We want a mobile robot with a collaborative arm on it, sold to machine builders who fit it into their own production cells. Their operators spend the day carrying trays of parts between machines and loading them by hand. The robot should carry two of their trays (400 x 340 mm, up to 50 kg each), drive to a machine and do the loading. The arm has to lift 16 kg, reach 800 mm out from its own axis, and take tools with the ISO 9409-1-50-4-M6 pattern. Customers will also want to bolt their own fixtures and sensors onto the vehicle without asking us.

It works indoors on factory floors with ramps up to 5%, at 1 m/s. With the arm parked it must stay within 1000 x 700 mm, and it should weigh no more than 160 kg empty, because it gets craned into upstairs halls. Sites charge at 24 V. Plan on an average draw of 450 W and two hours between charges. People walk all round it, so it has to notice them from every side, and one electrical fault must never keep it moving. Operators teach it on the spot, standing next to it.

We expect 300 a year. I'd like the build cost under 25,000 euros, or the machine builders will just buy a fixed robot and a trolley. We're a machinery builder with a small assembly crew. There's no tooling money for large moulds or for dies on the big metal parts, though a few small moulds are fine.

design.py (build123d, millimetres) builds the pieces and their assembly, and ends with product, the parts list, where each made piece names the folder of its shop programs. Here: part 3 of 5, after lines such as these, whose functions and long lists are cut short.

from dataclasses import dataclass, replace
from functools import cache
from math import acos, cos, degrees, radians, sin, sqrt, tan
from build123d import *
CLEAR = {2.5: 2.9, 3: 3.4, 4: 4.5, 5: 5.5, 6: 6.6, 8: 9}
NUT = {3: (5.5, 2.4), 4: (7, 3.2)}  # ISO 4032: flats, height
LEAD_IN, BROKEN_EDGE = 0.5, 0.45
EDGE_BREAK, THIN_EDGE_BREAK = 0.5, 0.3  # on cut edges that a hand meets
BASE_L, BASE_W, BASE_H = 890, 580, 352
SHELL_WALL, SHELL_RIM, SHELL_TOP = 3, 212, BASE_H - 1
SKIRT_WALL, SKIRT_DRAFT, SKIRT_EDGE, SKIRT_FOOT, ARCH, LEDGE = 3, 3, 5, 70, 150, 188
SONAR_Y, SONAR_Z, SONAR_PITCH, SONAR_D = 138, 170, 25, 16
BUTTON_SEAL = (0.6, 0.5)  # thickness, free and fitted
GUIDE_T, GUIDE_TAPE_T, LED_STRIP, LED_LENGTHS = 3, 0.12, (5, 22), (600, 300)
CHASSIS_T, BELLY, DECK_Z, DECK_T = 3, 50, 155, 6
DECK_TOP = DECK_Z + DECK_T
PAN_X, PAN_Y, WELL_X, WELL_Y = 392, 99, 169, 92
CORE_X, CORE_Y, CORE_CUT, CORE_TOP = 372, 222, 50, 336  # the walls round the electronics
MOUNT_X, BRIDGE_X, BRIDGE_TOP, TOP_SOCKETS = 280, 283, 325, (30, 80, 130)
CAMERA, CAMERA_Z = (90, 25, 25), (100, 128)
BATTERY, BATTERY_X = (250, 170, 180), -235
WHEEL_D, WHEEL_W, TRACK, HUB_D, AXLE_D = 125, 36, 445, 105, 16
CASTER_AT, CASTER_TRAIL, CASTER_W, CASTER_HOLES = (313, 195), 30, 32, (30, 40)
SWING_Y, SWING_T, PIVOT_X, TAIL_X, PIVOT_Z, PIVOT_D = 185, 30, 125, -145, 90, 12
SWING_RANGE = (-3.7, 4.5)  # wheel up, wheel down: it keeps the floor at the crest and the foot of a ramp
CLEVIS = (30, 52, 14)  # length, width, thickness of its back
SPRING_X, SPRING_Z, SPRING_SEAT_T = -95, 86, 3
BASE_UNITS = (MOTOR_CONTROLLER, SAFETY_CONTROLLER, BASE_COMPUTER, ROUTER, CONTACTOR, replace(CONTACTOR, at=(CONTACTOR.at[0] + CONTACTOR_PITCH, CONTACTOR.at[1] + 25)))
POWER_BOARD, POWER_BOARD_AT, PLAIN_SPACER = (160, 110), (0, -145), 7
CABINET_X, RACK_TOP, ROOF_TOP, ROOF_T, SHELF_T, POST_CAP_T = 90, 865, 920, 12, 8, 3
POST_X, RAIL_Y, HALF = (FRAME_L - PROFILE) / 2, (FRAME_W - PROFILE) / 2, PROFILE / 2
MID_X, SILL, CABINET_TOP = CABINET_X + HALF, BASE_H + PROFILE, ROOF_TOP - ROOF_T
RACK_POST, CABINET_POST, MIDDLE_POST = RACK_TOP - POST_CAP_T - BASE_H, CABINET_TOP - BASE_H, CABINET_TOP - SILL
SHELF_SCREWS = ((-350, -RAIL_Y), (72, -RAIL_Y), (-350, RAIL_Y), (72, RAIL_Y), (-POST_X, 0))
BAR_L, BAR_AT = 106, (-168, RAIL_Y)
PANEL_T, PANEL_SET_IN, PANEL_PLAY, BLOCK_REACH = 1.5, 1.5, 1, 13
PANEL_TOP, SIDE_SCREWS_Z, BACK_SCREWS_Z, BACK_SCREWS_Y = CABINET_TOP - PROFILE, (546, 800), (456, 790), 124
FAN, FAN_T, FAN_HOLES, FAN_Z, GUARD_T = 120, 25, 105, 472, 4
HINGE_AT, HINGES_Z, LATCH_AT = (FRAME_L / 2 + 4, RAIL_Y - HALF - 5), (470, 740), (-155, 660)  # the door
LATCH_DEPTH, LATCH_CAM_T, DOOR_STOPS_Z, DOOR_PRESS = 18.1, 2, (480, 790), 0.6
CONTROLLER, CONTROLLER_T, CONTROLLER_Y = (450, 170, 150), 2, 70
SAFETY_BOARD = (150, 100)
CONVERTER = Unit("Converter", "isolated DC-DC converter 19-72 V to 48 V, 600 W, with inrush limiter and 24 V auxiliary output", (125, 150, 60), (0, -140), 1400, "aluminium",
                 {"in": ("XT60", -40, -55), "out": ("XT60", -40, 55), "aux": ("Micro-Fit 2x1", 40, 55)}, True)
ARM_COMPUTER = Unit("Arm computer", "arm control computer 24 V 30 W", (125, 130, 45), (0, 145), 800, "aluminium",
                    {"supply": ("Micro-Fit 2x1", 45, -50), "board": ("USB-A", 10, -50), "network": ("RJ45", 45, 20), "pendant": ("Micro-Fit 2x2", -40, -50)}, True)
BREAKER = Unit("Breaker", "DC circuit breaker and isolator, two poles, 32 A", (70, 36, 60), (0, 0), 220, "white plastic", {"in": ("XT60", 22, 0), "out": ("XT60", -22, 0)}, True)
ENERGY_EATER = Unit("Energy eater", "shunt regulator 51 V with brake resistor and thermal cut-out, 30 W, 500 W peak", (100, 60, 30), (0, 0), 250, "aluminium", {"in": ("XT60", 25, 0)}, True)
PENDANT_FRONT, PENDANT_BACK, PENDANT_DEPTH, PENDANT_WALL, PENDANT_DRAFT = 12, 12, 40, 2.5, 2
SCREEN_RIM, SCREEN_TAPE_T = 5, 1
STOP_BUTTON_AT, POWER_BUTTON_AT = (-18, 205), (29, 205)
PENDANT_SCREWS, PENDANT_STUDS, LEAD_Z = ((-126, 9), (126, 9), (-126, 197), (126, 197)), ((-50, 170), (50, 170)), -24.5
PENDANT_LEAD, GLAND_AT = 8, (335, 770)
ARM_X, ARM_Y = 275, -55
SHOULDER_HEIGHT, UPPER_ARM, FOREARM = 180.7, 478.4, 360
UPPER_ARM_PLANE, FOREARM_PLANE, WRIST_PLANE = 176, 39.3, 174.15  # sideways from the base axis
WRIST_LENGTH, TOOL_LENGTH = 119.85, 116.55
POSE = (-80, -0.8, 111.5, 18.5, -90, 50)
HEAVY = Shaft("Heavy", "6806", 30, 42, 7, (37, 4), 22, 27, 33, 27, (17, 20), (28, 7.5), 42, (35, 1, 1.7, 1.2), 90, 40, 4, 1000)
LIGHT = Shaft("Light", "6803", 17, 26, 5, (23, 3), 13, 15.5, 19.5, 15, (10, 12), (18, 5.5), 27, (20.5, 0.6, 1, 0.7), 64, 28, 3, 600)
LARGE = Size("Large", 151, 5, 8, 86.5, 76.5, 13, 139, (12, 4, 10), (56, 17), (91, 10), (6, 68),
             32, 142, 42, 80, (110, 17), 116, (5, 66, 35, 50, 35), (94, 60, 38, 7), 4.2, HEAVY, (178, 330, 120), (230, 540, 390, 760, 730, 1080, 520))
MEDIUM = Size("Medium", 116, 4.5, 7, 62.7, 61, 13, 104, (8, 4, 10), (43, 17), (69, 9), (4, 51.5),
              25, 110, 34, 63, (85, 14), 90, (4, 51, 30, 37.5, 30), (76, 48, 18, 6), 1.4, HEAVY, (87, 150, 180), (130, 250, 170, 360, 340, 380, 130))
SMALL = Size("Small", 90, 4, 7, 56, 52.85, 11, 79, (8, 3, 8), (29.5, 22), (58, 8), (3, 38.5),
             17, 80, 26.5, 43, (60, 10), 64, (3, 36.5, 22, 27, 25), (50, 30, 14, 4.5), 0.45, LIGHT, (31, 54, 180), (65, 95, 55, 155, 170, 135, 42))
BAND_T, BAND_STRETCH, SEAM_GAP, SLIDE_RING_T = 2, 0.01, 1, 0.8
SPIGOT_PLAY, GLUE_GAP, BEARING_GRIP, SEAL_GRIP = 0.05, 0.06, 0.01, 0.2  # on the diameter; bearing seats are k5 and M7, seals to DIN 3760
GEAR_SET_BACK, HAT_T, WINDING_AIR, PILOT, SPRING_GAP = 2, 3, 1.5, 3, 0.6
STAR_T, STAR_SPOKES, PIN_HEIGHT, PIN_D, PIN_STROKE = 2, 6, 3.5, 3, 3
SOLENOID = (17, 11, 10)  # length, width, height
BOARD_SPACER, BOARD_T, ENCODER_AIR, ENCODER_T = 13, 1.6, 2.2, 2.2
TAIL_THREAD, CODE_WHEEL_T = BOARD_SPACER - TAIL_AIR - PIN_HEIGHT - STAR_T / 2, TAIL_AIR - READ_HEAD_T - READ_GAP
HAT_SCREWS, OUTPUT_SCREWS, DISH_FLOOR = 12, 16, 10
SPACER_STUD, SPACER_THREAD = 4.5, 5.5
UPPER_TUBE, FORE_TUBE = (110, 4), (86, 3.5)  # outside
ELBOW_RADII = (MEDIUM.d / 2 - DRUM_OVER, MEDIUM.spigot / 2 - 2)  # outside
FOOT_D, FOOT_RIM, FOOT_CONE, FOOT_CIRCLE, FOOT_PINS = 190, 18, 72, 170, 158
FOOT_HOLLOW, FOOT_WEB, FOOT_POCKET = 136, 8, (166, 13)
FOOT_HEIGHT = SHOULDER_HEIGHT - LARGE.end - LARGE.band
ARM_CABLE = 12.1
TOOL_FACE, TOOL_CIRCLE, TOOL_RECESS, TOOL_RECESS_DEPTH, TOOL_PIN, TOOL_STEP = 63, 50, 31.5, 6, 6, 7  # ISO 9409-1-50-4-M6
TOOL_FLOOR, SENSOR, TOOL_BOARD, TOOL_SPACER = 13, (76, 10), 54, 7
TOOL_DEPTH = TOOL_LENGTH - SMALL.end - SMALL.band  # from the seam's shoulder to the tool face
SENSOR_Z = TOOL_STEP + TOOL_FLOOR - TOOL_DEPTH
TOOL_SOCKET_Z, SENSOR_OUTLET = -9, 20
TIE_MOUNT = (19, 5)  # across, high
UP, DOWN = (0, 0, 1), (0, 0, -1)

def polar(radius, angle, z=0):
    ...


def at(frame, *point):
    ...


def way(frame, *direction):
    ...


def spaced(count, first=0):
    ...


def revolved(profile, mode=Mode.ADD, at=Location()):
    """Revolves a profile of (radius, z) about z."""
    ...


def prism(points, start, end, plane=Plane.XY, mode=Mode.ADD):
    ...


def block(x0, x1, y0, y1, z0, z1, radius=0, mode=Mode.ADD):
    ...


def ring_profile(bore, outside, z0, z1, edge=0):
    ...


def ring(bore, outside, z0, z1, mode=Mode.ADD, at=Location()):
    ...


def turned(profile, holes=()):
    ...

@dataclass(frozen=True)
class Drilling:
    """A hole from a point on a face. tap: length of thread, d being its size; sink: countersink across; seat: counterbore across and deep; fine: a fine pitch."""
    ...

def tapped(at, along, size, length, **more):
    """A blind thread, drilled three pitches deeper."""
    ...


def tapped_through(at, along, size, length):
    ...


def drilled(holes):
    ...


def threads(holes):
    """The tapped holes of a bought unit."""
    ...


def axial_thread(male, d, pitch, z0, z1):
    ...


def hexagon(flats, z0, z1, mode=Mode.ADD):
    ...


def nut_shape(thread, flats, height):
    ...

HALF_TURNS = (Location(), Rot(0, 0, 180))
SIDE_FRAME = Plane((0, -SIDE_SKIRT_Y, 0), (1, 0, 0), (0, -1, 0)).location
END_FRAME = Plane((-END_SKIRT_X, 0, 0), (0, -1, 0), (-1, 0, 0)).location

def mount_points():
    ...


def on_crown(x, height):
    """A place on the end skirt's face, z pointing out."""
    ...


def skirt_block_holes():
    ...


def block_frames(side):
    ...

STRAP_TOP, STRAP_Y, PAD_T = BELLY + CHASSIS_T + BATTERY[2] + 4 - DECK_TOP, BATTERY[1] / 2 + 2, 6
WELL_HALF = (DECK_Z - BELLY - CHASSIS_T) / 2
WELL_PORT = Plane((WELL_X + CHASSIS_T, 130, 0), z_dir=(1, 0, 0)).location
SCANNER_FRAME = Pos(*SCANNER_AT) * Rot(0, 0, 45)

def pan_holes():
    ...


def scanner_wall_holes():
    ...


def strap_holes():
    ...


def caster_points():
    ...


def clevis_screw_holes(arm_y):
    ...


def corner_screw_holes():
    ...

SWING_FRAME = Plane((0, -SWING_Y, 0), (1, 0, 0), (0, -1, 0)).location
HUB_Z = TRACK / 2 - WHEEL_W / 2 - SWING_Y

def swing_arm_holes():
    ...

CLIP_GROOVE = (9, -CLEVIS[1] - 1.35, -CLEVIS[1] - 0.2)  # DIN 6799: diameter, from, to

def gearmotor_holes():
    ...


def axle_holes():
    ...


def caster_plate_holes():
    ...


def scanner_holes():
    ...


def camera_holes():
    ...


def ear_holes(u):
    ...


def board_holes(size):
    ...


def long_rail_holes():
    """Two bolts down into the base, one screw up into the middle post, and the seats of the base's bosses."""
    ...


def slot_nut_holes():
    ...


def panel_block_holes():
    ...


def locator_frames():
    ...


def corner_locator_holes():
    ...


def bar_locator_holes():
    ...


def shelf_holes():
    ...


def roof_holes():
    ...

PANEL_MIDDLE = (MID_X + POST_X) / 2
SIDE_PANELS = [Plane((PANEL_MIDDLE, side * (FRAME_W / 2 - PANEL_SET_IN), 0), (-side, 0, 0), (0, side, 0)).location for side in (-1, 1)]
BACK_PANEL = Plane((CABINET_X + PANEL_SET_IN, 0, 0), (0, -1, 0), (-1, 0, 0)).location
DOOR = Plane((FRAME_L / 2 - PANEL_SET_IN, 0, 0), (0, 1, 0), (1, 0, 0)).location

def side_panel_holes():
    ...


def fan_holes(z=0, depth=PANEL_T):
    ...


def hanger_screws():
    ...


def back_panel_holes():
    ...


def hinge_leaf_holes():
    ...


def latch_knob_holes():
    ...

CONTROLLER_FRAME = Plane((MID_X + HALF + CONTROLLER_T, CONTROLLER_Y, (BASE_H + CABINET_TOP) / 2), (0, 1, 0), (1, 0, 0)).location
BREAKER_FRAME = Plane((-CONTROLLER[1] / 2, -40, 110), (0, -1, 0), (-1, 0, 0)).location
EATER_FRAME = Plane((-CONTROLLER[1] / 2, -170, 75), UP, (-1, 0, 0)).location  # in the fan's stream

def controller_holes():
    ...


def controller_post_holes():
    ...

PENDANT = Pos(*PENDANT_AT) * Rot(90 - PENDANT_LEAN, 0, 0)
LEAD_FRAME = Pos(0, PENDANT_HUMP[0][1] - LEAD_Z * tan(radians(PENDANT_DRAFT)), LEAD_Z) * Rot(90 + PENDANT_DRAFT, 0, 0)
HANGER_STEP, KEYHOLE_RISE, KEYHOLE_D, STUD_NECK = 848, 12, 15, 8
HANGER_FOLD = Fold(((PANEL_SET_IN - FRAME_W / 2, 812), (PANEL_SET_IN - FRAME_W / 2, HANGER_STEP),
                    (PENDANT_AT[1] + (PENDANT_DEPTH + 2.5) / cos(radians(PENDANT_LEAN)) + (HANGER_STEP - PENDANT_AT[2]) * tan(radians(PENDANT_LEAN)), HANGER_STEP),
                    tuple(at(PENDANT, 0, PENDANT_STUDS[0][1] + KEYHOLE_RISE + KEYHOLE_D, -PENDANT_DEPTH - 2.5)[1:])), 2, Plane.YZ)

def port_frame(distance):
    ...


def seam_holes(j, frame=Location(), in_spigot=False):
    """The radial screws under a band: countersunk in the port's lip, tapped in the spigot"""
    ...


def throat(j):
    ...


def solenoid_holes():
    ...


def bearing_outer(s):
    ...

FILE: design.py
def make_heavy_bearing_outer():
    return bearing_outer(HEAVY)


def make_light_bearing_outer():
    return bearing_outer(LIGHT)


def shaft_seal(s):
    r, outside, width = s.seat / 2, s.seal[0] + SEAL_GRIP, s.seal[1]
    return turned([(r, 0), (r + 0.8, 0), (r + 1.2, width - 1), (outside / 2 - 1, width - 1), (outside / 2 - 1, 0), (outside / 2, 0), (outside / 2, width), (r + 0.6, width), (r, 0.6)])


def make_heavy_shaft_seal():
    return shaft_seal(HEAVY)


def make_light_shaft_seal():
    return shaft_seal(LIGHT)


def v_ring(j):
    """As fitted, its lip on the wave generator: it keeps the grease out of the hollow shaft."""
    r, out, width = j.shaft.tube[1] / 2 - 0.3, j.shaft.v_ring[0] / 2, j.band + GEAR_SET_BACK + 1 - DISH_FLOOR
    return turned([(r, 0), (out, 0), (out, width - 2), (r + 1.2, width - 2), (out, width - 0.6), (out, width), (out - 0.4, width), (r, width - 1.6)])


def make_heavy_v_ring():
    return v_ring(LARGE)


def make_light_v_ring():
    return v_ring(SMALL)


def preload_washer(s):
    return turned(ring_profile(s.seat + 5, s.race - 0.4, 0, SPRING_GAP))


def make_heavy_preload_washer():
    return preload_washer(HEAVY)


def make_light_preload_washer():
    return preload_washer(LIGHT)


def brake_washer(s):
    (outside, t, _, height), r = s.clutch, s.tail / 2 + 0.1
    return turned([(r, height - t), (outside / 2 - 0.8, 0), (outside / 2, 0), (outside / 2, t), (r + 0.8, height), (r, height)])


def make_heavy_brake_washer():
    return brake_washer(HEAVY)


def make_light_brake_washer():
    return brake_washer(LIGHT)


def motor_encoder_ring(s):
    return turned(ring_profile(s.tube[1] + 8, s.star - 1, 0, CODE_WHEEL_T, BROKEN_EDGE))


def make_heavy_motor_encoder_ring():
    return motor_encoder_ring(HEAVY)


def make_light_motor_encoder_ring():
    return motor_encoder_ring(LIGHT)


def output_encoder_ring(s):
    return turned(ring_profile(s.tube[1] + GLUE_GAP, s.tube[1] + 7, -ENCODER_T, 0))


def make_heavy_output_encoder_ring():
    return output_encoder_ring(HEAVY)


def make_light_output_encoder_ring():
    return output_encoder_ring(LIGHT)


def make_brake_solenoid():
    length, width, height = SOLENOID
    with BuildPart() as piece:
        block(0, length, -width / 2, width / 2, 0, height)
        block(2.5, 9.5, -11.5, 11.5, 0, 1.5, 2)
        revolved([(0, 0), (PIN_D / 2 + 0.03, 0), (PIN_D / 2 + 0.03, 5), (2.55, 5), (2.55, 12 + PIN_STROKE), (0, 12 + PIN_STROKE)], Mode.SUBTRACT, Pos(0, 0, PIN_HEIGHT) * port_frame(0))
        drilled(solenoid_holes())
    return piece.part


def make_brake_pin():
    return turned([(0, -1), (PIN_D / 2, -1), (PIN_D / 2, 5 + PIN_STROKE), (2.5, 5 + PIN_STROKE), (2.5, 12 + PIN_STROKE), (0, 12 + PIN_STROKE)])


# ======== Arm: foot, links and tool end


def foot_profile():
    j, top = LARGE, FOOT_HEIGHT + LARGE.band - SEAM_GAP
    return [(FOOT_HOLLOW / 2, 0), (FOOT_D / 2 - 1, 0), (FOOT_D / 2, 1), (FOOT_D / 2, FOOT_RIM, 10), (j.d / 2, FOOT_CONE, 20), (j.d / 2, FOOT_HEIGHT, EDGE_BREAK), (j.lip / 2, FOOT_HEIGHT), (j.lip / 2, top),
            (j.spigot / 2 + LEAD_IN, top), (j.spigot / 2, top - LEAD_IN), (j.spigot / 2, FOOT_HEIGHT), (throat(j), FOOT_HEIGHT), (throat(j), FOOT_HEIGHT - 10), (10.25, FOOT_HEIGHT - 10),
            (10.25, FOOT_HEIGHT - 10 - FOOT_WEB), (FOOT_HOLLOW / 2, FOOT_HEIGHT - 10 - FOOT_WEB, 4)]


def foot_notch(angle):
    """The flared recess over a bolt."""
    r = FOOT_CIRCLE / 2 - 12
    return [(*at(Rot(0, 0, angle), x, y, 0)[:2], radius) for x, y, radius in ((r, 0, 8.5), (r + 36, -36, 0), (r + 36, 36, 0))]


def foot_pockets():
    """Scallops in the sole, between the bolts and the pins: centre and diameter."""
    return [(polar(FOOT_POCKET[0] / 2 - d / 2, a), d) for a, d in ((90, 84), (270, 84), (22, 34), (158, 34), (202, 34), (338, 34))]


def foot_holes():
    return ([Drilling(polar(FOOT_CIRCLE / 2, a, FOOT_RIM), DOWN, CLEAR[8], FOOT_RIM) for a in spaced(4, 45)]
            + [Drilling(polar(FOOT_PINS / 2, a), UP, d, 10, ream=True, blind=True) for a, d in ((0, 8.03), (180, 8.2))])


def foot_seam_holes():
    return seam_holes(LARGE, Pos(0, 0, FOOT_HEIGHT))


def make_foot():
    with BuildPart() as piece:
        revolved(foot_profile())
        for a in spaced(4, 45):
            prism(foot_notch(a), FOOT_RIM, FOOT_HEIGHT, mode=Mode.SUBTRACT)
        for centre, d in foot_pockets():
            ring(0, d, 0, FOOT_POCKET[1], Mode.SUBTRACT, Pos(*centre))
        drilled(foot_holes() + foot_seam_holes())
    return piece.part


def make_foot_pin():
    return turned([(0, 0), (3.5, 0), (4, 1), (4, 15), (3.5, 16), (0, 16)])


def cable_gland(cable, thread):
    with BuildPart() as piece:
        revolved([(0, -thread), (10, -thread), (10, 0), (11, 0), (11, 24, 4), (0, 24)])
        hexagon(24, 0, 4)
        hexagon(24, 8, 18)
        ring(0, cable, -thread, 24, Mode.SUBTRACT)
    return piece.part


def make_arm_cable_gland():
    return cable_gland(ARM_CABLE, 13)


def make_gland_nut():
    return nut_shape(20, 24, 4)


def tube_length(first, second, centres):
    return centres - first.port - second.port


def link_tube_profile(first, second, centres, tube):
    """A tube that flares to a large spigot at its root and steps to a smaller one at its tip."""
    n, r, bore, c = tube_length(first, second, centres), tube[0] / 2, tube[0] / 2 - tube[1], LEAD_IN
    (a, a_bore), (b, b_bore) = (((j.spigot - SPIGOT_PLAY) / 2, j.spigot / 2 - 2 * j.seam[1]) for j in (first, second))
    root, tip, flare = first.band + 4, n - second.band - 4, first.d / 2 - r
    return [(a_bore + c, 0), (a - c, 0), (a, c), (a, first.band), (first.d / 2, first.band, EDGE_BREAK), (first.d / 2, root, 3), (r, root + flare, 14), (r, tip - 5, 6), (second.d / 2, tip, 3), (second.d / 2, n - second.band, EDGE_BREAK),
            (b, n - second.band), (b, n - c), (b - c, n), (b_bore + c, n), (b_bore, n - c), (b_bore, tip - 2), (bore, tip - 2), (bore, root + flare - 4), (a_bore, root + flare - 4 - (a_bore - bore)), (a_bore, c)]


def link_tube_holes(first, second, centres):
    ends = seam_holes(first, in_spigot=True) + seam_holes(second, Pos(0, 0, tube_length(first, second, centres)) * FLIP, True)
    return [tapped_through(h.at, h.along, h.d, 2 * h.d + 0.5) for h in ends]


def make_upper_arm_tube():
    return turned(link_tube_profile(LARGE, MEDIUM, UPPER_ARM, UPPER_TUBE), link_tube_holes(LARGE, MEDIUM, UPPER_ARM))


def make_forearm_tube():
    return turned(link_tube_profile(MEDIUM, SMALL, FOREARM, FORE_TUBE), link_tube_holes(MEDIUM, SMALL, FOREARM))


def elbow_ports():
    return [Pos(0, 0, MEDIUM.port), port_frame(MEDIUM.port)]


def elbow_bend(radius, stub):
    """A quarter turn between the two ports, with a straight stub at each."""
    n = MEDIUM.port
    with BuildPart() as bend:
        with BuildLine():
            Line((0, 0, n + stub), (0, 0, n))
            TangentArc((0, 0, n), (n, 0, 0), tangent=DOWN)
            Line((n, 0, 0), (n + stub, 0, 0))
        with BuildSketch(Plane.XY.offset(n + stub)):
            Circle(radius)
        sweep()
    return bend.part


def elbow_holes():
    return [h for port in elbow_ports() for h in seam_holes(MEDIUM, port)]


def make_elbow_bend():
    r, bore = ELBOW_RADII
    with BuildPart() as piece:
        add(elbow_bend(r, MEDIUM.band))
        add(elbow_bend(bore, MEDIUM.band + 1), mode=Mode.SUBTRACT)
        for port in elbow_ports():
            top, seat = MEDIUM.band - SEAM_GAP, MEDIUM.spigot / 2
            revolved([(0, 0), (seat, 0), (seat, top - LEAD_IN), (seat + LEAD_IN, top), (MEDIUM.lip / 2, top), (MEDIUM.lip / 2, 0), (r + 1, 0), (r + 1, top + 2), (0, top + 2)], Mode.SUBTRACT, port)
        drilled(elbow_holes())
    return piece.part


def tool_housing_profile():
    j, top, low = SMALL, SMALL.band - SEAM_GAP, TOOL_STEP - TOOL_DEPTH
    bore, room = TOOL_FACE / 2 + 0.5, SENSOR[0] / 2 + 0.05
    return [(bore, low), (j.d / 2, low, 2), (j.d / 2, 0), (j.lip / 2, 0), (j.lip / 2, top), (j.spigot / 2 + LEAD_IN, top), (j.spigot / 2, top - LEAD_IN), (j.spigot / 2, 0),
            (room + 0.3, 0), (room, -0.3), (room, SENSOR_Z), (bore, SENSOR_Z)]


def sensor_rim_holes():
    return [Drilling(polar(SENSOR[0] / 2 - 2.9, a, SENSOR[1]), DOWN, CLEAR[3], SENSOR[1]) for a in spaced(8, 22.5)]


def sensor_hub_holes():
    return [Drilling(polar(13, a, SENSOR[1]), DOWN, CLEAR[5], SENSOR[1], seat=(9.5, 5)) for a in spaced(6)]


def sensor_post_holes():
    return [tapped(polar(TOOL_BOARD / 2 - 4, a, SENSOR[1]), DOWN, 3, 6) for a in spaced(3, 60)]


def tool_housing_holes():
    return [tapped((*h.at[:2], SENSOR_Z), DOWN, 3, 7) for h in sensor_rim_holes()]


def tool_socket_hole():
    return Drilling((SMALL.d / 2, 0, TOOL_SOCKET_Z), (-1, 0, 0), 8, 8, tap=8, seat=(13, 1), fine=0.5)


def make_tool_housing():
    return turned(tool_housing_profile(), tool_housing_holes() + [tool_socket_hole()] + seam_holes(SMALL))


def tool_flange_profile():
    r, top, recess = TOOL_FACE / 2, TOOL_STEP + TOOL_FLOOR, TOOL_RECESS / 2
    return [(recess + LEAD_IN, 0), (r - LEAD_IN, 0), (r, LEAD_IN), (r, top - 1), (19, top - 1), (19, top), (0, top), (0, TOOL_RECESS_DEPTH), (recess, TOOL_RECESS_DEPTH), (recess, LEAD_IN)]


def tool_flange_holes():
    return ([tapped(polar(TOOL_CIRCLE / 2, a), UP, 6, 9) for a in spaced(4, 45)] + [Drilling(polar(TOOL_CIRCLE / 2, 0), UP, TOOL_PIN, 7, ream=True, blind=True)]
            + [tapped((*h.at[:2], TOOL_STEP + TOOL_FLOOR), DOWN, 5, 8.5) for h in sensor_hub_holes()])


def make_tool_flange():
    return turned(tool_flange_profile(), tool_flange_holes())


def make_force_sensor():
    with BuildPart() as piece:
        revolved(ring_profile(0, SENSOR[0], 0, SENSOR[1], BROKEN_EDGE))
        block(SENSOR_OUTLET, SENSOR_OUTLET + 5, -5, 5, 0, SENSOR[1] + 4)
        drilled(sensor_rim_holes() + sensor_hub_holes() + sensor_post_holes())
    return piece.part


def tool_board_holes():
    return [Drilling((*h.at[:2], BOARD_T), DOWN, 3.2, BOARD_T) for h in sensor_post_holes()]


def make_tool_board():
    return turned(ring_profile(0, TOOL_BOARD, 0, BOARD_T), tool_board_holes())


def make_tool_socket():
    with BuildPart() as piece:
        revolved([(0, -6), (4, -6), (4, 8), (3, 8), (3, 3), (0, 3)])
        hexagon(10, 0, 3)
    return piece.part


def make_tie_mount():
    half, height = TIE_MOUNT[0] / 2, TIE_MOUNT[1]
    with BuildPart() as piece:
        block(-half, half, -half, half, 0, 1.8, 2)
        block(-5, 5, -2.5, 2.5, 0, height)
        block(-2.5, 2.5, -3, 3, 1.8, height - 1.4, mode=Mode.SUBTRACT)
    return piece.part


# ======== The product's lists, filled module by module

PIECES, PLACES, BODIES = {}, {}, {"base": []}
JOINS, JOINTS, STOPS, COUPLES, DRIVES, SPRINGS, WHEELS, HARNESSES, ORDER = ([] for _ in range(9))
SCREW_NORMS = {"Cap screw": "ISO4762", "Button screw": "ISO7380", "Countersunk screw": "ISO10642"}
ALU, CAST_ALU, PROFILE_ALU, STEEL = "aluminium 6061-T6", "aluminium A356", "aluminium 6063-T6", "mild steel S235"
FLIP = Rot(180, 0, 0)


def folder(piece):
    return piece.lower().replace(" ", "_").replace("-", "_")


def made(piece, material, finish, **more):
    PIECES[piece] = {"folder": folder(piece), "material": material, "finish": finish, **more}
    return piece


def bought(piece, name, material=None, finish=None, grams=None, **more):
    PIECES[piece] = {key: value for key, value in dict(bought=name, material=material, finish=finish, grams=grams, **more).items() if value}
    return piece


def screw(kind, d, length, finish=None):
    """Screws in metal come coated with adhesive (DIN 267-27). Button screws hold the plastic covers, which adhesive would crack: they have a nylon patch (DIN 267-28)."""
    lock = "nylon patch" if kind == "Button screw" else "thread lock"
    return bought(f"{kind} M{d:g}x{length:g}, {lock}", f"{SCREW_NORMS[kind]} M{d:g}x{length:g}", finish=finish)


def panel_screw():
    return screw("Button screw", 5, 12, "zinc steel")


def hexagon_nut(d):
    return bought(f"Nut M{d}", f"ISO4032 M{d}")


def gland_nut():
    return bought("Gland nut", "gland lock nut M20 x 1.5", "brass C360", "nickel", threads=[axial_thread(False, 20, 1.5, 0, 4)])


def tapping_screw(d, length):
    return bought(f"Tapping screw ST{d:g}x{length:g}", f"TAPPING {d:g}x{length:g}")


def spacer(length):
    return bought(f"Spacer M3x{length}", f"hexagon spacer M3 x {length}, male and female", "brass C360", "nickel",
                  threads=[axial_thread(True, 3, 0.5, 0, -SPACER_STUD), axial_thread(False, 3, 0.5, length, length - SPACER_THREAD)])


def put(piece, place=Location(), body="base"):
    """Places a copy on a body, and gives its name."""
    PLACES.setdefault(piece, []).append(place)
    BODIES.setdefault(body, []).append(f"{piece}-{len(PLACES[piece])}")
    return BODIES[body][-1]


def put_in(piece, frame, holes, body="base", above=0):
    """A screw in each hole of a piece that stands at frame, its head in the counterbore or so far above the mouth."""
    return [put(piece, frame * Plane(h.at, z_dir=-Vector(h.along)).location * Pos(0, 0, above - (h.seat[1] if h.seat else 0)), body) for h in holes]


def copies(piece, shape):
    return [place * shape for place in PLACES[piece]]


def join(how, first, *others):
    JOINS.extend([other, first, how] for other in others)


def step(what, direction=None, travel=60, *onward):
    """The way in, told from the piece's place outward: a first move, and any further ones."""
    move = {"path": [[travel * v for v in direction], *map(list, onward)]} if onward else {"from": list(direction), "travel": travel} if direction else {}
    return {"put": [what] if isinstance(what, str) else list(what), **move}


def group(name, steps, *move):
    """Steps that build a group aside, and the one that fits it."""
    return [{"group": name, "steps": steps}, step("@" + name, *move)]


def hinge(name, on, moves, frame, **more):
    JOINTS.append({"name": name, "type": "hinge", "on": on, "moves": moves, "at": at(frame), "axis": way(frame), **more})


SHELL_GREY, CHASSIS_BLACK, PUSH_BUTTON = "#676b73 plastic", "black paint", "push button 16 mm, 24 V 1 A, with solder lugs"


def fit_in_panel(piece, name, finish, grams, thread, length, frame, wall, body="base", aside=()):
    """A button or socket from outside and its nut from inside. Gives its name and the two steps."""
    part = put(bought(piece, name, "PA6", finish, grams, threads=[axial_thread(True, thread, 1, 0, -length)]), frame, body)
    height = 4 if thread == 22 else 3
    nut = put(bought("Panel nut" if thread == 22 else "Small panel nut", f"panel nut M{thread} x 1", "brass C360", "nickel", threads=[axial_thread(False, thread, 1, 0, height)]), frame * Pos(0, 0, -wall - height), body)
    return part, [step(part, way(frame), 35), step(nut, way(frame, *DOWN), *aside or [length - wall + 1])]


def lowered(what, place):
    """Into the middle of the chassis, across under its flanges, and down."""
    return step(what, UP, 70 if place[0] > 0 else 90, (-place[0], -place[1], 0), (0, 0, 120))


def fit_unit(u, frame, wall=0):
    place = frame * Pos(*u.at)
    box = put(bought(u.name, u.bought, ALU, u.finish, u.grams, threads=threads(ear_holes(u))), place)
    screws = put_in(screw("Cap screw", 4, 8 if u.tapped else 10), place, ear_holes(u), above=wall)
    return [step(box, way(frame), 200), step(screws, way(frame, *DOWN), 20)] if u.tapped else [lowered(box, u.at), lowered(screws, u.at)]


def fit_chassis():
    """MIG welded in a jig, with stitch welds."""
    pan = put(made("Belly pan", STEEL, CHASSIS_BLACK))
    wells = [put(made("Wheel well", STEEL, CHASSIS_BLACK), Pos(0, 0, DECK_Z - WELL_HALF) * turn * flip) for turn in HALF_TURNS for flip in (Location(), FLIP)]
    deck = put(made("Chassis deck", STEEL, CHASSIS_BLACK), Pos(0, 0, DECK_Z))
    sides, ends = ([put(made(piece, STEEL, CHASSIS_BLACK), turn) for turn in HALF_TURNS] for piece in ("Side wall", "End wall"))
    bridge = put(made("Socket bridge", STEEL, CHASSIS_BLACK), Pos(BRIDGE_X, 0, BRIDGE_TOP))
    bosses = [put(made("Mount boss", STEEL, CHASSIS_BLACK), Pos(x, y, CORE_TOP)) for x, y in mount_points()]
    join("weld", pan, *wells)
    join("weld", deck, pan, *wells, *sides, *ends)
    for k, side in enumerate(sides):
        join("weld", side, bridge, *ends, *bosses[k::2])
    ORDER.extend([step(pan), step(wells, UP), step(deck, UP), step(sides, UP), step(bridge, (1, 0, 0), 80), step(ends, UP, 180), step(bosses, UP)])

    # Rubber on each edge that wires pass
    for size in ("Large", "Small"):
        trim = put(bought(f"{size} edge trim", f"{size.lower()} loop of edge grommet strip for 6 mm plate", "rubber EPDM", "black rubber"), Pos(0, 0, DECK_Z))
        join("snap", deck, trim)
        ORDER.append(step(trim, UP, 30))
    passes = [(sides[0], -100, -CORE_Y, (0, -1, 0)), (sides[1], 100, CORE_Y, (0, 1, 0))] + [(ends[0], CORE_X, y, (1, 0, 0)) for y in (-SONAR_Y, -100)] + [(ends[1], -CORE_X, y, (-1, 0, 0)) for y in (-SONAR_Y, -100, SONAR_Y)]
    for wall, x, y, out in passes:
        grommet = put(bought("Wall grommet", "rubber grommet for a 14 mm hole in 3 mm sheet", "rubber EPDM", "black rubber"), Plane((x, y, SONAR_Z + 4), z_dir=out).location)
        join("snap", wall, grommet)
        ORDER.append(step(grommet, out, 15))


def fit_caster(k, x, y):
    name, place = "swivel caster 125 mm, 150 kg, plate 80 x 60", Pos(x, y)
    axle, fork_body, wheel_body = place * Pos(-CASTER_TRAIL, 0, WHEEL_D / 2) * Rot(-90, 0, 0), f"caster {k} fork", f"caster {k} wheel"
    parts = [put(bought("Caster plate", name, STEEL, CHASSIS_BLACK, 350), place), put(bought("Caster fork", name, "PA6-GF30", "black plastic", 320), place, fork_body),
             put(bought("Caster wheel", name, "PA6", "black plastic", 220), axle, wheel_body), put(bought("Caster tyre", name, "TPU", "#77777b rubber", 80), axle, wheel_body)]
    hinge(f"caster {k} swivel", "base", fork_body, place * Pos(0, 0, 137))
    hinge(wheel_body, fork_body, wheel_body, axle)
    WHEELS.append([wheel_body, parts[-1]])
    ORDER.extend([step(parts, DOWN), step(put_in(screw("Cap screw", 6, 10), place, caster_plate_holes()), DOWN, 12)])

def fit_drive(side, turn, arm_y):
    """Both arms trail, so that the wheels keep equal loads as they drive and brake. The gearmotors are a half turn apart, and lie side by side."""
    frame, swing, arm_body, wheel_body = turn * SWING_FRAME, Pos(0, arm_y + SWING_Y) * SWING_FRAME, f"{side} swing arm", f"{side} wheel"
    axle, out, inward = frame * Pos(0, WHEEL_D / 2), way(frame), way(frame, *DOWN)
    motor_name, hub_frame = "gear motor 24 V 250 W, 12 N m at its shaft, with encoder and power-off brake", axle * Pos(0, 0, HUB_Z)
    arm = put(made("Swing arm", ALU, "aluminium"), swing, arm_body)
    bush = put(bought("Pivot bush", "sintered bronze bush 12 x 16 x 30", "sintered bronze", "bronze"), swing * Pos(PIVOT_X, PIVOT_Z), arm_body)
    motor = put(bought("Wheel gearmotor", motor_name, STEEL, CHASSIS_BLACK, 3300, threads=threads(gearmotor_holes())), frame, arm_body)
    shaft = put(bought("Gearmotor shaft", motor_name, "steel C45", "steel", 200, threads=threads(axle_holes())), axle, wheel_body)
    hub = put(made("Wheel hub", ALU, "black anodised aluminium"), hub_frame, wheel_body)
    tread = put(made("Drive tyre", "rubber NR", "#1f7fd0 rubber"), hub_frame * Pos(0, 0, WHEEL_W / 2), wheel_body)
    lower, upper = Pos(SPRING_X, arm_y, SPRING_Z), Pos(SPRING_X, arm_y, DECK_Z) * FLIP
    seats = [put(made("Spring seat", "acetal (POM)", "black plastic"), place, body) for place, body in ((lower, arm_body), (upper, "base"))]
    spring = put(made("Wheel spring", "spring steel", "blackened steel"), lower * Pos(0, 0, SPRING_SEAT_T))
    steps = [step(arm), step(bush, out), step([motor, shaft], inward, 80), step(put_in(screw("Cap screw", 6, 30), frame, swing_arm_holes()[:4], arm_body), out), step(seats[0], UP)]
    for x in (PIVOT_X, TAIL_X):
        eye = Pos(x, 0, PIVOT_Z) * frame
        pin = put(made("Clevis pin", "stainless steel 303", "steel"), eye * Pos(0, 0, CLEVIS[1] / 2))
        steps += [step(put(made("Clevis", ALU, "aluminium"), eye), UP), step(pin, out, 70), step(put(bought("Pin clip", "DIN6799 9"), eye * Pos(0, 0, CLEVIS[1] / 2 + CLIP_GROOVE[1] + 0.03) * Rot(0, 0, 90)), DOWN, 20)]
    steps += [*group(wheel_body, [step(hub), {"put": [tread], "in_place": "poured"}], out), step(put(bought("Axle washer", "large washer 6.4 x 24 x 2", STEEL, "zinc steel"), hub_frame * Pos(0, 0, 28), wheel_body), out),
              step(put(screw("Button screw", 6, 16), hub_frame * Pos(0, 0, 30), wheel_body), out)]
    join("press", arm, bush)
    join("overmould", hub, tread)
    hinge(f"{side} suspension", "base", arm_body, swing * Pos(PIVOT_X, PIVOT_Z), range=list(SWING_RANGE))
    hinge(wheel_body, arm_body, wheel_body, Pos(*at(axle, 0, 0, -SWING_T)) * Rot(-90, 0, 0))
    STOPS.extend({"joint": f"{side} suspension", "at": end, "between": [arm, pin]} for end in SWING_RANGE)
    SPRINGS.append({"copy": spring, "from": [arm_body, at(lower, 0, 0, SPRING_SEAT_T)], "to": ["base", at(upper, 0, 0, SPRING_SEAT_T)]})
    DRIVES.append({"joint": wheel_body, "by": [motor, shaft], "rated": 12, "peak": 23, "speed": 1010, "brake": True})
    WHEELS.append([wheel_body, tread])
    ORDER.extend([step(seats[1], DOWN), step(spring, DOWN), *group(f"{side} drive", steps, DOWN, 10, way(frame, 0, 0, 300)),
                  step(put_in(screw("Cap screw", 6, 18), Pos(0, 0, DECK_Z), clevis_screw_holes(arm_y)), UP, 30, way(frame, 0, 0, -60))])


def fit_base():
    fit_chassis()
    deck = Pos(0, 0, DECK_TOP)
    ORDER.extend(fit_in_panel("Battery switch", "battery disconnect switch 48 V 100 A", "red plastic", 90, 22, 24, PLACES["Wheel well"][0] * WELL_PORT, CHASSIS_T)[1])
    ORDER.extend(fit_in_panel("Charge socket", "charging socket 30 V 15 A", "black plastic", 30, 22, 18, PLACES["Wheel well"][3] * WELL_PORT, CHASSIS_T)[1])
    for (piece, name), y in zip((("Power socket", "XT60 panel feed-through, 30 A"), ("Stop socket", "M12 panel feed-through, 8 pins"), ("Network socket", "RJ45 panel feed-through")), TOP_SOCKETS):
        ORDER.extend(fit_in_panel(piece, name, "black plastic", 25, 22, 18, Pos(BRIDGE_X, y, BRIDGE_TOP), CHASSIS_T, aside=(40, (-80, 0, 0)))[1])
    camera = bought("Depth camera", "stereo depth camera, USB, 5 V 2 W", ALU, "dark grey paint", 72, threads=threads(camera_holes()))
    ORDER.extend([step([put(camera, Plane((PAN_X, 0, z), (0, 1, 0), (1, 0, 0)).location) for z in CAMERA_Z], (1, 0, 0)), step(put_in(screw("Button screw", 3, 8), Location(), pan_holes()[:4]), (-1, 0, 0), 20)])
    for side, turn, arm_y in zip(("right", "left"), HALF_TURNS, (-SWING_Y, SWING_Y)):
        fit_drive(side, turn, arm_y)
    for k, (x, y) in enumerate(caster_points(), 1):
        fit_caster(k, x, y)

    # Battery and electronics
    battery = put(bought("Battery", "lithium-ion battery 24 V 60 Ah with protection board, thermistor and 35 A fuse", "ABS", "black plastic", 8500), Pos(BATTERY_X, 0, BELLY + CHASSIS_T))
    strap = put(made("Battery strap", "galvanised steel DX51D", "zinc steel"), Pos(BATTERY_X, 0, DECK_TOP))
    pad = put(made("Battery pad", "foam", "black rubber"), Pos(BATTERY_X, 0, DECK_TOP + STRAP_TOP))
    join("glue", strap, pad)
    ORDER.extend([step(battery, UP, 300), *group("strap", [step(strap), step(pad, DOWN, 90)], UP, 200), step(put_in(screw("Button screw", 5, 8), PLACES["Battery strap"][0], strap_holes()), UP)])
    for u in BASE_UNITS:
        ORDER.extend(fit_unit(u, deck))
    board = deck * Pos(*POWER_BOARD_AT, PLAIN_SPACER)
    ORDER.extend(lowered(what, POWER_BOARD_AT) for what in (put_in(spacer(PLAIN_SPACER), board, board_holes(POWER_BOARD), above=-BOARD_T - PLAIN_SPACER),
                                                            put(made("Power board", "FR4", "green"), board), put_in(screw("Button screw", 3, 6), board, board_holes(POWER_BOARD))))

    # Scanners, lights and covers
    for k, turn in enumerate(HALF_TURNS):
        scanner = bought("Safety scanner", "safety laser scanner 270 degrees, 24 V 6 W", ALU, "black plastic", 1200, threads=threads(scanner_holes()))
        ORDER.extend([step(put(scanner, turn * SCANNER_FRAME), way(turn * SCANNER_FRAME, 1, 0, 0)), step(put_in(panel_screw(), turn, scanner_wall_holes()[:2]), way(turn * SCANNER_FRAME, -1, 0, 0), 15),
                      step(put(made("Corner cover", "ABS", "#26272b plastic"), turn), UP), step(put_in(tapping_screw(3.5, 16), turn * Pos(0, 0, DECK_Z), corner_screw_holes()), DOWN, 18)])
        for side, frame, piece in ((True, turn * SIDE_FRAME, "Side skirt"), (False, turn * END_FRAME, ("Rear skirt", "Front skirt")[k])):
            skirt, where = put(made(piece, "ABS", SHELL_GREY), frame), "Side" if side else "End"
            blocks = [put(made("Skirt block", "ABS", "black plastic"), turn * place) for place in block_frames(side)]
            steps = [step(skirt), step(blocks, way(frame, *DOWN))]
            if piece == "Rear skirt":
                for x in (-SONAR_Y, SONAR_Y):
                    sonar = put(bought("Ultrasonic sensor", "ultrasonic range sensor 5 V, with leads", "ABS", "aluminium", 12), frame * on_crown(x, SONAR_Z))
                    join("glue", skirt, sonar)
                    steps.append(step(sonar, way(frame * on_crown(x, 0), *DOWN)))
            if piece == "Front skirt":
                seat = frame * on_crown(-SONAR_Y, SONAR_Z)
                steps.append(step(put(bought("Button seal", "flat rubber washer 16 x 19 x 0.6", "rubber NBR", "black rubber"), seat), way(seat)))
                steps += fit_in_panel("Power button", PUSH_BUTTON, "steel", 12, 16, 16, seat * Pos(0, 0, BUTTON_SEAL[1]), SKIRT_WALL + BUTTON_SEAL[1] + 0.04)[1]
            strip = put(bought(f"{where} light strip", f"self-adhesive diffused RGB LED strip {LED_LENGTHS[not side]} mm, 24 V 5 W", "silicone", "#14e02c plastic"),
                        turn * (Pos(0, -CORE_Y, LEDGE) if side else Pos(-CORE_X, 0, LEDGE) * Rot(0, 0, -90)))
            guide = put(made(f"{where} light guide", "acrylic", "#14e02c plastic"), turn * Pos(0, 0, LEDGE + GUIDE_TAPE_T))
            join("glue", skirt, *blocks, guide)  # the guide on transfer tape
            join("glue", f"Side wall-{k + 1}" if side else f"End wall-{2 - k}", strip)
            screws = [copy for place in block_frames(side) for copy in put_in(screw("Button screw", 5, 22), turn * place, skirt_block_holes())]
            ORDER.extend([step(strip, way(frame)), *group(f"{piece.lower()} {k + 1}", steps, way(frame)), step(screws, UP, 30), step(guide, way(frame))])
    wire_base()
    shell = put(made("Base shell", "ABS", SHELL_GREY))
    JOINS.extend([shell, f"Mount boss-{k}", "rests"] for k in (1, 2, 3, 4))
    lid = put(made("Service lid", "ABS", SHELL_GREY), Pos(0, 0, SHELL_TOP))
    join("rests", shell, lid)
    ORDER.extend([step(shell, UP, 170), step(lid, UP)])


FRAME_SILVER, PANEL_GREY = "#a4a6ab anodised aluminium", "#8d8f93 paint"


def facing(origin, x_dir, z_dir):
    return Plane(origin, x_dir, z_dir).location


def fit_strip(piece, host, origin, out, along):
    strip = put(made(piece, "PVC", "black plastic", flexible=True), facing(Vector(origin) + Vector(out) * HALF, out, along))
    join("snap", host, strip)
    return step(strip, out, 15)


def fit_block(host, origin, into, outward):
    """A panel block in the slot at origin, standing along into, its thread looking outward."""
    copy = put(bought("Panel block", "panel clamp block for slot 8, M5", "zinc", "zinc", 25, threads=threads(panel_block_holes())), facing(origin, Vector(outward).cross(Vector(into)), into))
    join("clamp", host, copy)  # its foot is wedged in the slot, by a wedge that is not drawn
    return copy


def fit_rail(kind, start, end, hosts, side, nuts=(), strip=None, blocks=()):
    """A rail from the face of one profile to another's, with a connector at each end in its face side, and nuts at (distance, face). Gives its name and the steps that build it."""
    start, end, side = Vector(start), Vector(end), Vector(side)
    along = (end - start).normalized()
    rail = put(made(f"{kind} rail", PROFILE_ALU, FRAME_SILVER), facing(start, UP, along))
    nut = bought("Slot nut", "T-slot nut for slot 8, M5, with spring ball", STEEL, "zinc steel", threads=threads(slot_nut_holes()))
    slid = [put(nut, facing(start + along * distance + Vector(face) * HALF, along, face)) for distance, face in nuts]
    slid += [fit_block(rail, start + along * distance + Vector(0, 0, HALF), UP, (-1, 0, 0)) for distance in blocks]
    steps = [step(rail)] + [step(slid, tuple(along), (end - start).length)] * bool(slid)
    for host, origin, inward in zip(hosts, (start, end), (along, -along)):
        connector = put(bought("Slot connector", "inner corner clamp for slot 8, with two set screws M8", "cast steel", "zinc steel", 40), facing(origin + side * HALF, inward, side))
        join("clamp", rail, connector)  # a set screw, not drawn, jacks each leg against the slot's lips
        join("clamp", host, connector)
        steps.append(step(connector, tuple(-inward), 35))
    return rail, steps + ([fit_strip(f"{kind} strip", rail, start, strip, along)] if strip else [])


def fit_rack_deck(z):
    frame = Pos(0, 0, z)
    steps = [step(put(made("Rack deck", "phenolic laminate", "#3d3c3b plastic"), frame))]
    for place in locator_frames():
        steps += [step(put(made("Corner locator", "acetal (POM)", "white plastic"), frame * Pos(0, 0, SHELF_T) * place), UP), step(put_in(screw("Button screw", 5, 18), frame * place, corner_locator_holes()), DOWN)]
    bar = frame * Pos(*BAR_AT, SHELF_T)
    ORDER.extend([*group(f"deck at {z + SHELF_T}", steps, UP, CABINET_TOP - z + 10), step(put_in(screw("Countersunk screw", 5, 16, finish="blackened steel"), frame, shelf_holes()[:len(SHELF_SCREWS)]), UP),
                  step(put(made("Bar locator", "acetal (POM)", "white plastic"), bar), UP), step(put_in(screw("Button screw", 5, 30), bar, bar_locator_holes()), UP)])


def fit_frame():
    low, rack, high, inner_x, inner_y = BASE_H + HALF, RACK_TOP - HALF, CABINET_TOP - HALF, POST_X - HALF, RAIL_Y - HALF
    sides = list(enumerate((-RAIL_Y, RAIL_Y)))
    rear = [put(made("Rack post", PROFILE_ALU, FRAME_SILVER), Pos(-POST_X, y, BASE_H) * Rot(0, 0, 180 - 90 * k)) for k, y in sides]
    front = [put(made("Cabinet post", PROFILE_ALU, FRAME_SILVER), Pos(POST_X, y, BASE_H) * Rot(0, 0, 90 * k - 90)) for k, y in sides]
    middle = [put(made("Middle post", PROFILE_ALU, FRAME_SILVER), Pos(MID_X, y, SILL)) for k, y in sides]
    deck_screws = [*SHELF_SCREWS, *((BAR_AT[0] + h.at[0], BAR_AT[1]) for h in bar_locator_holes())]
    deck_nuts = lambda side: [(x + inner_x, UP) for x, y in deck_screws if y == side]
    controller_nuts = [(inner_y + CONTROLLER_Y + h.at[0], (1, 0, 0)) for h in controller_holes()[::2]]
    cross = lambda x, z, hosts, side, **more: fit_rail("Cross", (x, -inner_y, z), (x, inner_y, z), hosts, side, **more)
    fitted = lambda rail, *move: group(rail[0].lower(), rail[1], *move)

    # The ladder on the base, with the middle posts
    longs = [fit_rail("Long", (-inner_x, y, low), (inner_x, y, low), (rear[k], front[k]), UP, deck_nuts(y), (0, 2 * k - 1, 0)) for k, y in sides]
    names = [name for name, _ in longs]
    bearer = cross(MID_X, low, names, (-1, 0, 0), nuts=controller_nuts, blocks=(inner_y - BACK_SCREWS_Y, inner_y + BACK_SCREWS_Y))
    ladder = [*fitted(longs[0]), *fitted(bearer, (-1, 0, 0), 560), *fitted(longs[1], (1, 0, 0), 560), step(middle, UP),
              step([copy for place in PLACES["Long rail"] for copy in put_in(screw("Cap screw", 8, 45), place, long_rail_holes()[2:3])], DOWN)]
    ORDER.extend([*group("ladder", ladder, UP), step([copy for place in PLACES["Long rail"] for copy in put_in(screw("Cap screw", 8, 30, "zinc steel"), place, long_rail_holes()[:2])], UP), step(rear + front, UP, 80),
                  *fitted(cross(-POST_X, low, rear, UP, nuts=[(inner_y, UP)], strip=(-1, 0, 0)), UP, 560), *fitted(cross(POST_X, low, front, UP, strip=(1, 0, 0)), UP, 600)])

    # What slides down the posts' slots, then the upper rails
    blocks = [fit_block(host[k], (x, y, z), (into, 0, 0), (0, 2 * k - 1, 0)) for k, y in sides for host, x, into in ((middle, MID_X + HALF, 1), (front, inner_x, -1)) for z in SIDE_SCREWS_Z]
    blocks += [fit_block(middle[k], (MID_X, (2 * k - 1) * inner_y, z), (0, 1 - 2 * k, 0), (-1, 0, 0)) for k, _ in sides for z in BACK_SCREWS_Z]
    hinges = [put(bought(piece, "door hinge with clamp for slot 8", "zinc", "black paint", 35, threads=threads(holes)), Pos(*HINGE_AT, z), body)
              for z in HINGES_Z for piece, body, holes in (("Hinge block", "base", ()), ("Hinge leaf", "door", hinge_leaf_holes()))]
    join("clamp", front[1], *hinges[::2])
    ORDER.extend([step(blocks, UP, 480), step(hinges[:2], UP, 480), step(hinges[2:], UP, 220),
                  step(put(made("Back panel", "steel DC01", PANEL_GREY), BACK_PANEL), way(BACK_PANEL)), step(put_in(panel_screw(), BACK_PANEL, back_panel_holes()), way(BACK_PANEL))])
    fit_rack_deck(SILL)
    uppers = [fit_rail("Rack", (-inner_x, y, rack), (CABINET_X, y, rack), (rear[k], middle[k]), DOWN, deck_nuts(y), (0, 2 * k - 1, 0)) for k, y in sides]
    uppers += [fit_rail("Cabinet", (MID_X + HALF, y, high), (inner_x, y, high), (middle[k], front[k]), DOWN, strip=(0, 2 * k - 1, 0)) for k, y in sides]
    uppers += [cross(-POST_X, rack, rear, DOWN, nuts=[(inner_y, UP)], strip=(-1, 0, 0)), cross(MID_X, high, middle, DOWN, nuts=controller_nuts), cross(POST_X, high, front, DOWN, strip=(1, 0, 0))]
    ORDER.extend(s for rail in uppers for s in fitted(rail, UP, 130))
    for k, y in sides:
        cap_copy = put(bought("Post cap", "end cap for rounded 40 x 40 profile", "PA6", "#a4a6ab plastic"), PLACES["Rack post"][k] * Pos(0, 0, RACK_POST))
        join("press", rear[k], cap_copy)
        ORDER.extend([step(cap_copy, UP), fit_strip("Post strip", middle[k], (MID_X, y, SILL), (0, 2 * k - 1, 0), UP), fit_strip("Inner strip", middle[k], (MID_X, y, SILL + SHELF_T + 1), (-1, 0, 0), UP),
                      fit_strip("Inner strip", rear[k], (-POST_X, y, SILL + 28), (1, 0, 0), UP)])


def fit_controller():
    frame, out = CONTROLLER_FRAME, way(CONTROLLER_FRAME)
    board = frame * Pos(0, 0, PLAIN_SPACER)
    steps = [step(put(made("Controller frame", "aluminium 5052-H32", "aluminium"), frame)), *fit_unit(BREAKER, frame * BREAKER_FRAME, CONTROLLER_T), *fit_unit(ENERGY_EATER, frame * EATER_FRAME, CONTROLLER_T),
             *fit_unit(CONVERTER, frame, CONTROLLER_T), *fit_unit(ARM_COMPUTER, frame, CONTROLLER_T), step(put_in(spacer(PLAIN_SPACER), board, board_holes(SAFETY_BOARD), above=-BOARD_T - PLAIN_SPACER), out),
             step(put_in(hexagon_nut(3), frame, controller_post_holes()), way(frame, *DOWN)), step(put(made("Safety board", "FR4", "green"), board), out, 160), step(put_in(screw("Button screw", 3, 6), board, board_holes(SAFETY_BOARD)), out)]
    trim = put(bought("Frame edge trim", "adhesive-lined edge grommet strip for 2 mm sheet", "rubber EPDM", "black rubber"), frame)
    join("glue", "Controller frame-1", trim)
    steps.append(step(trim, out, 30))
    ORDER.extend([*group("controller", steps, out, 15, (0, 0, 560)), step(put_in(panel_screw(), frame, controller_holes()), out, 200)])


def fit_panels():
    nut, nut_height = hexagon_nut(4), NUT[4][1]
    guard = bought("Fan guard", "finger guard for a 120 mm fan", "PA6", "black plastic")
    for frame, piece in zip(SIDE_PANELS, ("Fan panel", "Vent panel")):
        vent, out, inward, has_fan = frame * Pos(0, FAN_Z), way(frame), way(frame, *DOWN), piece == "Fan panel"
        sheet = put(made(piece, "steel DC01", PANEL_GREY), frame)
        steps = [step(sheet), step(put(guard, vent), out), step(put_in(screw("Button screw", 4, 40 if has_fan else 10), vent, fan_holes(GUARD_T)), out)]
        if has_fan:
            steps += [step(put(bought("Fan", "fan 120 x 25, 24 V 3 W, with leads", "PBT-GF30", "black plastic", 160), vent * Pos(0, 0, -PANEL_T)), inward),
                      step(put(guard, vent * Pos(0, 0, -PANEL_T - FAN_T) * FLIP), inward)]
        steps.append(step(put_in(nut, vent, fan_holes(-PANEL_T - (FAN_T + GUARD_T) * has_fan - nut_height)), inward))
        if has_fan:
            inlet = frame * Pos(GLAND_AT[0] - PANEL_MIDDLE, GLAND_AT[1])
            gland = put(bought("Lead gland", "cable gland M20 x 1.5", "PA6", "black plastic", 10, threads=[axial_thread(True, 20, 1.5, 0, -6)]), inlet * Pos(0, 0, -PANEL_T) * FLIP)
            steps += [step(gland, inward), step(put(gland_nut(), inlet), out), step(put(made("Pendant hanger", "stainless steel 304", "steel")), out),
                      step(put_in(screw("Button screw", 4, 8), frame, hanger_screws(), above=HANGER_FOLD.t), out), step(put_in(nut, frame, hanger_screws(), above=-PANEL_T - nut_height), inward)]
        ORDER.extend([*group(piece.lower(), steps, out), step(put_in(panel_screw(), frame, side_panel_holes()), out)])


def fit_door():
    frame, name = DOOR * Pos(*LATCH_AT), "quarter-turn cam latch with wing knob"
    door = put(made("Door", "steel DC01", PANEL_GREY), DOOR, "door")
    screws = [copy for z in HINGES_Z for copy in put_in(screw("Button screw", 4, 6), Pos(*HINGE_AT, z), hinge_leaf_holes(), "door", PANEL_T)]
    body, steps = fit_in_panel("Latch body", name, "black plastic", 25, 22, 16, frame, PANEL_T, "door")
    knob, cam = put(bought("Latch knob", name, "zinc", "black paint", 25, threads=threads(latch_knob_holes())), frame, "latch"), put(bought("Latch cam", name, STEEL, "zinc steel"), frame, "latch")
    steps[0]["put"].append(knob)
    hinge("door", "base", "door", Pos(*HINGE_AT, HINGES_Z[0]), range=[0, 170], after={"latch": 90}, holds_by="hand")
    hinge("latch", "door", "latch", frame, range=[0, 90], holds_by=[body, knob])
    stops = [put(bought("Door stop", "rubber door bumper for slot 8", "rubber EPDM", "black rubber"), facing((POST_X, HALF - RAIL_Y, z), UP, (0, 1, 0))) for z in DOOR_STOPS_Z]
    join("snap", "Cabinet post-1", *stops)
    STOPS.extend([{"joint": "door", "at": 0, "between": [door, stops[0]]}, *({"joint": "latch", "at": end, "between": [knob, body]} for end in (0, 90))])
    ORDER.extend([*group("door", [step(door), *steps], (-1, 0, 0), 62, (0, 0, 560)), step(screws, (-1, 0, 0)), step(cam, (-1, 0, 0), 2.5, (0, 10, 0), (-60, 0, 0)),
                  step(put_in(screw("Button screw", 4, 8), frame, latch_knob_holes(), "latch", 0.2), (-1, 0, 0)), step(stops, (0, 1, 0), 12)])


def fit_pendant():
    out, back, face, first = way(PENDANT), way(PENDANT, *DOWN), PENDANT * Pos(0, 0, PENDANT_FRONT), len(BODIES["base"])
    front, rear = put(made("Pendant front", "PC-ABS", "#a9cbe6 plastic"), PENDANT), put(made("Pendant back", "PC-ABS", "#626366 plastic"), PENDANT)
    screen = put(bought("Touch screen", "12.1 inch touch screen with controller, 24 V 10 W", "glass", "#e9edf7 plastic", 750), PENDANT)
    name = "emergency stop button 22 mm, two opening contacts, 24 V 2 A"
    _, stop = fit_in_panel("Stop button", name, "yellow plastic", 35, 22, 30, face * Pos(*STOP_BUTTON_AT), PENDANT_WALL)
    stop[0]["put"].append(put(bought("Stop button head", name, "PA6", "red plastic", 10), face * Pos(*STOP_BUTTON_AT)))
    _, power = fit_in_panel("Power button", PUSH_BUTTON, "steel", 12, 16, 16, face * Pos(*POWER_BUTTON_AT), PENDANT_WALL)
    _, sleeve = fit_in_panel("Lead sleeve", "cable gland M16 with bend protector", "black plastic", 12, 16, 8, PENDANT * LEAD_FRAME, PENDANT_WALL)
    studs = [put(bought("Pendant stud", "mushroom hanging stud M4", "stainless steel 304", "steel", threads=[axial_thread(True, 4, 0.7, 0, -7)]), PENDANT * Pos(x, y, -PENDANT_DEPTH) * FLIP) for x, y in PENDANT_STUDS]
    nuts = [put(hexagon_nut(4), PENDANT * Pos(x, y, PENDANT_WALL - PENDANT_DEPTH)) for x, y in PENDANT_STUDS]
    screws = [put(tapping_screw(2.9, 19), PENDANT * Pos(x, y, -PENDANT_BACK) * FLIP) for x, y in PENDANT_SCREWS]
    tape = put(made("Screen tape", "foam", "black rubber"), face * Pos(0, 0, -PENDANT_WALL - SCREEN_TAPE_T))
    join("glue", tape, front, screen)
    BODIES["pendant"], BODIES["base"] = BODIES["base"][first:], BODIES["base"][:first]
    lift = KEYHOLE_RISE + (KEYHOLE_D - STUD_NECK) / 2  # it hangs in two keyholes, and at the top of this slide comes off forward
    JOINTS.append({"name": "pendant", "type": "slide", "on": "base", "moves": "pendant", "at": at(PENDANT, *PENDANT_STUDS[0], -PENDANT_DEPTH - 1.5), "axis": way(PENDANT, 0, 1, 0), "range": [0, lift], "holds_by": "hand"})
    STOPS.extend({"joint": "pendant", "at": end, "between": [studs[0], "Pendant hanger-1"]} for end in (0, lift))
    ORDER.extend(group("pendant", [step(front), step(tape, back), step(screen, back), *stop, *power, *group("pendant back", [step(rear), *sleeve, step(studs, back), step(nuts, out)], back), step(screws, back)], way(PENDANT, 0, 1, 0), KEYHOLE_RISE, way(PENDANT, 0, 0, 60)))


def fit_top():
    fit_frame()
    fit_controller()
    fit_panels()
    wire_cabinet()
    fit_rack_deck(RACK_TOP)
    fit_door()
    roof = Pos(0, 0, CABINET_TOP)
    FITTED["roof"] = put(made("Roof plate", "aluminium 7075-T6", "#4a4948 anodised aluminium"), roof)
    ORDER.extend([step(FITTED["roof"], UP), step(put_in(screw("Cap screw", 8, 30, "zinc steel"), roof, roof_holes()[:4]), UP)])
    fit_pendant()
    wire_pendant()


ARM_GREY, CAP_BLUE = "#8b8b8d paint", "#a9cbe6 plastic"
AXES = ("base", "shoulder", "elbow", "wrist 1", "wrist 2", "wrist 3")


def behind(distance, turn):
    """From a joint to the next one, whose port its output flange sits in."""
    return Rot(0, 0, turn) * port_frame(distance).inverse()


FOOT = Pos(ARM_X, ARM_Y, ROOF_TOP)
J1 = FOOT * Pos(0, 0, SHOULDER_HEIGHT) * Rot(0, 0, POSE[0])
J2 = J1 * port_frame(UPPER_ARM_PLANE) * Rot(0, 0, 180 + POSE[1])
J3 = J2 * Pos(UPPER_ARM, 0, 0) * Rot(0, 0, 180)
BEND = J2 * Pos(UPPER_ARM, 0, FOREARM_PLANE - UPPER_ARM_PLANE) * Rot(0, 0, POSE[2])
J4 = BEND * Pos(FOREARM, 0, 0) * Rot(0, 180, 0)
J5 = J4 * behind(WRIST_PLANE - FOREARM_PLANE, 180 + POSE[3])
J6 = J5 * behind(WRIST_LENGTH, POSE[4])
TOOL = J6 * Rot(0, 0, POSE[5]) * Pos(0, 0, -SMALL.end - SMALL.band)
FITTED = {}  # the copies that wires end on, by name
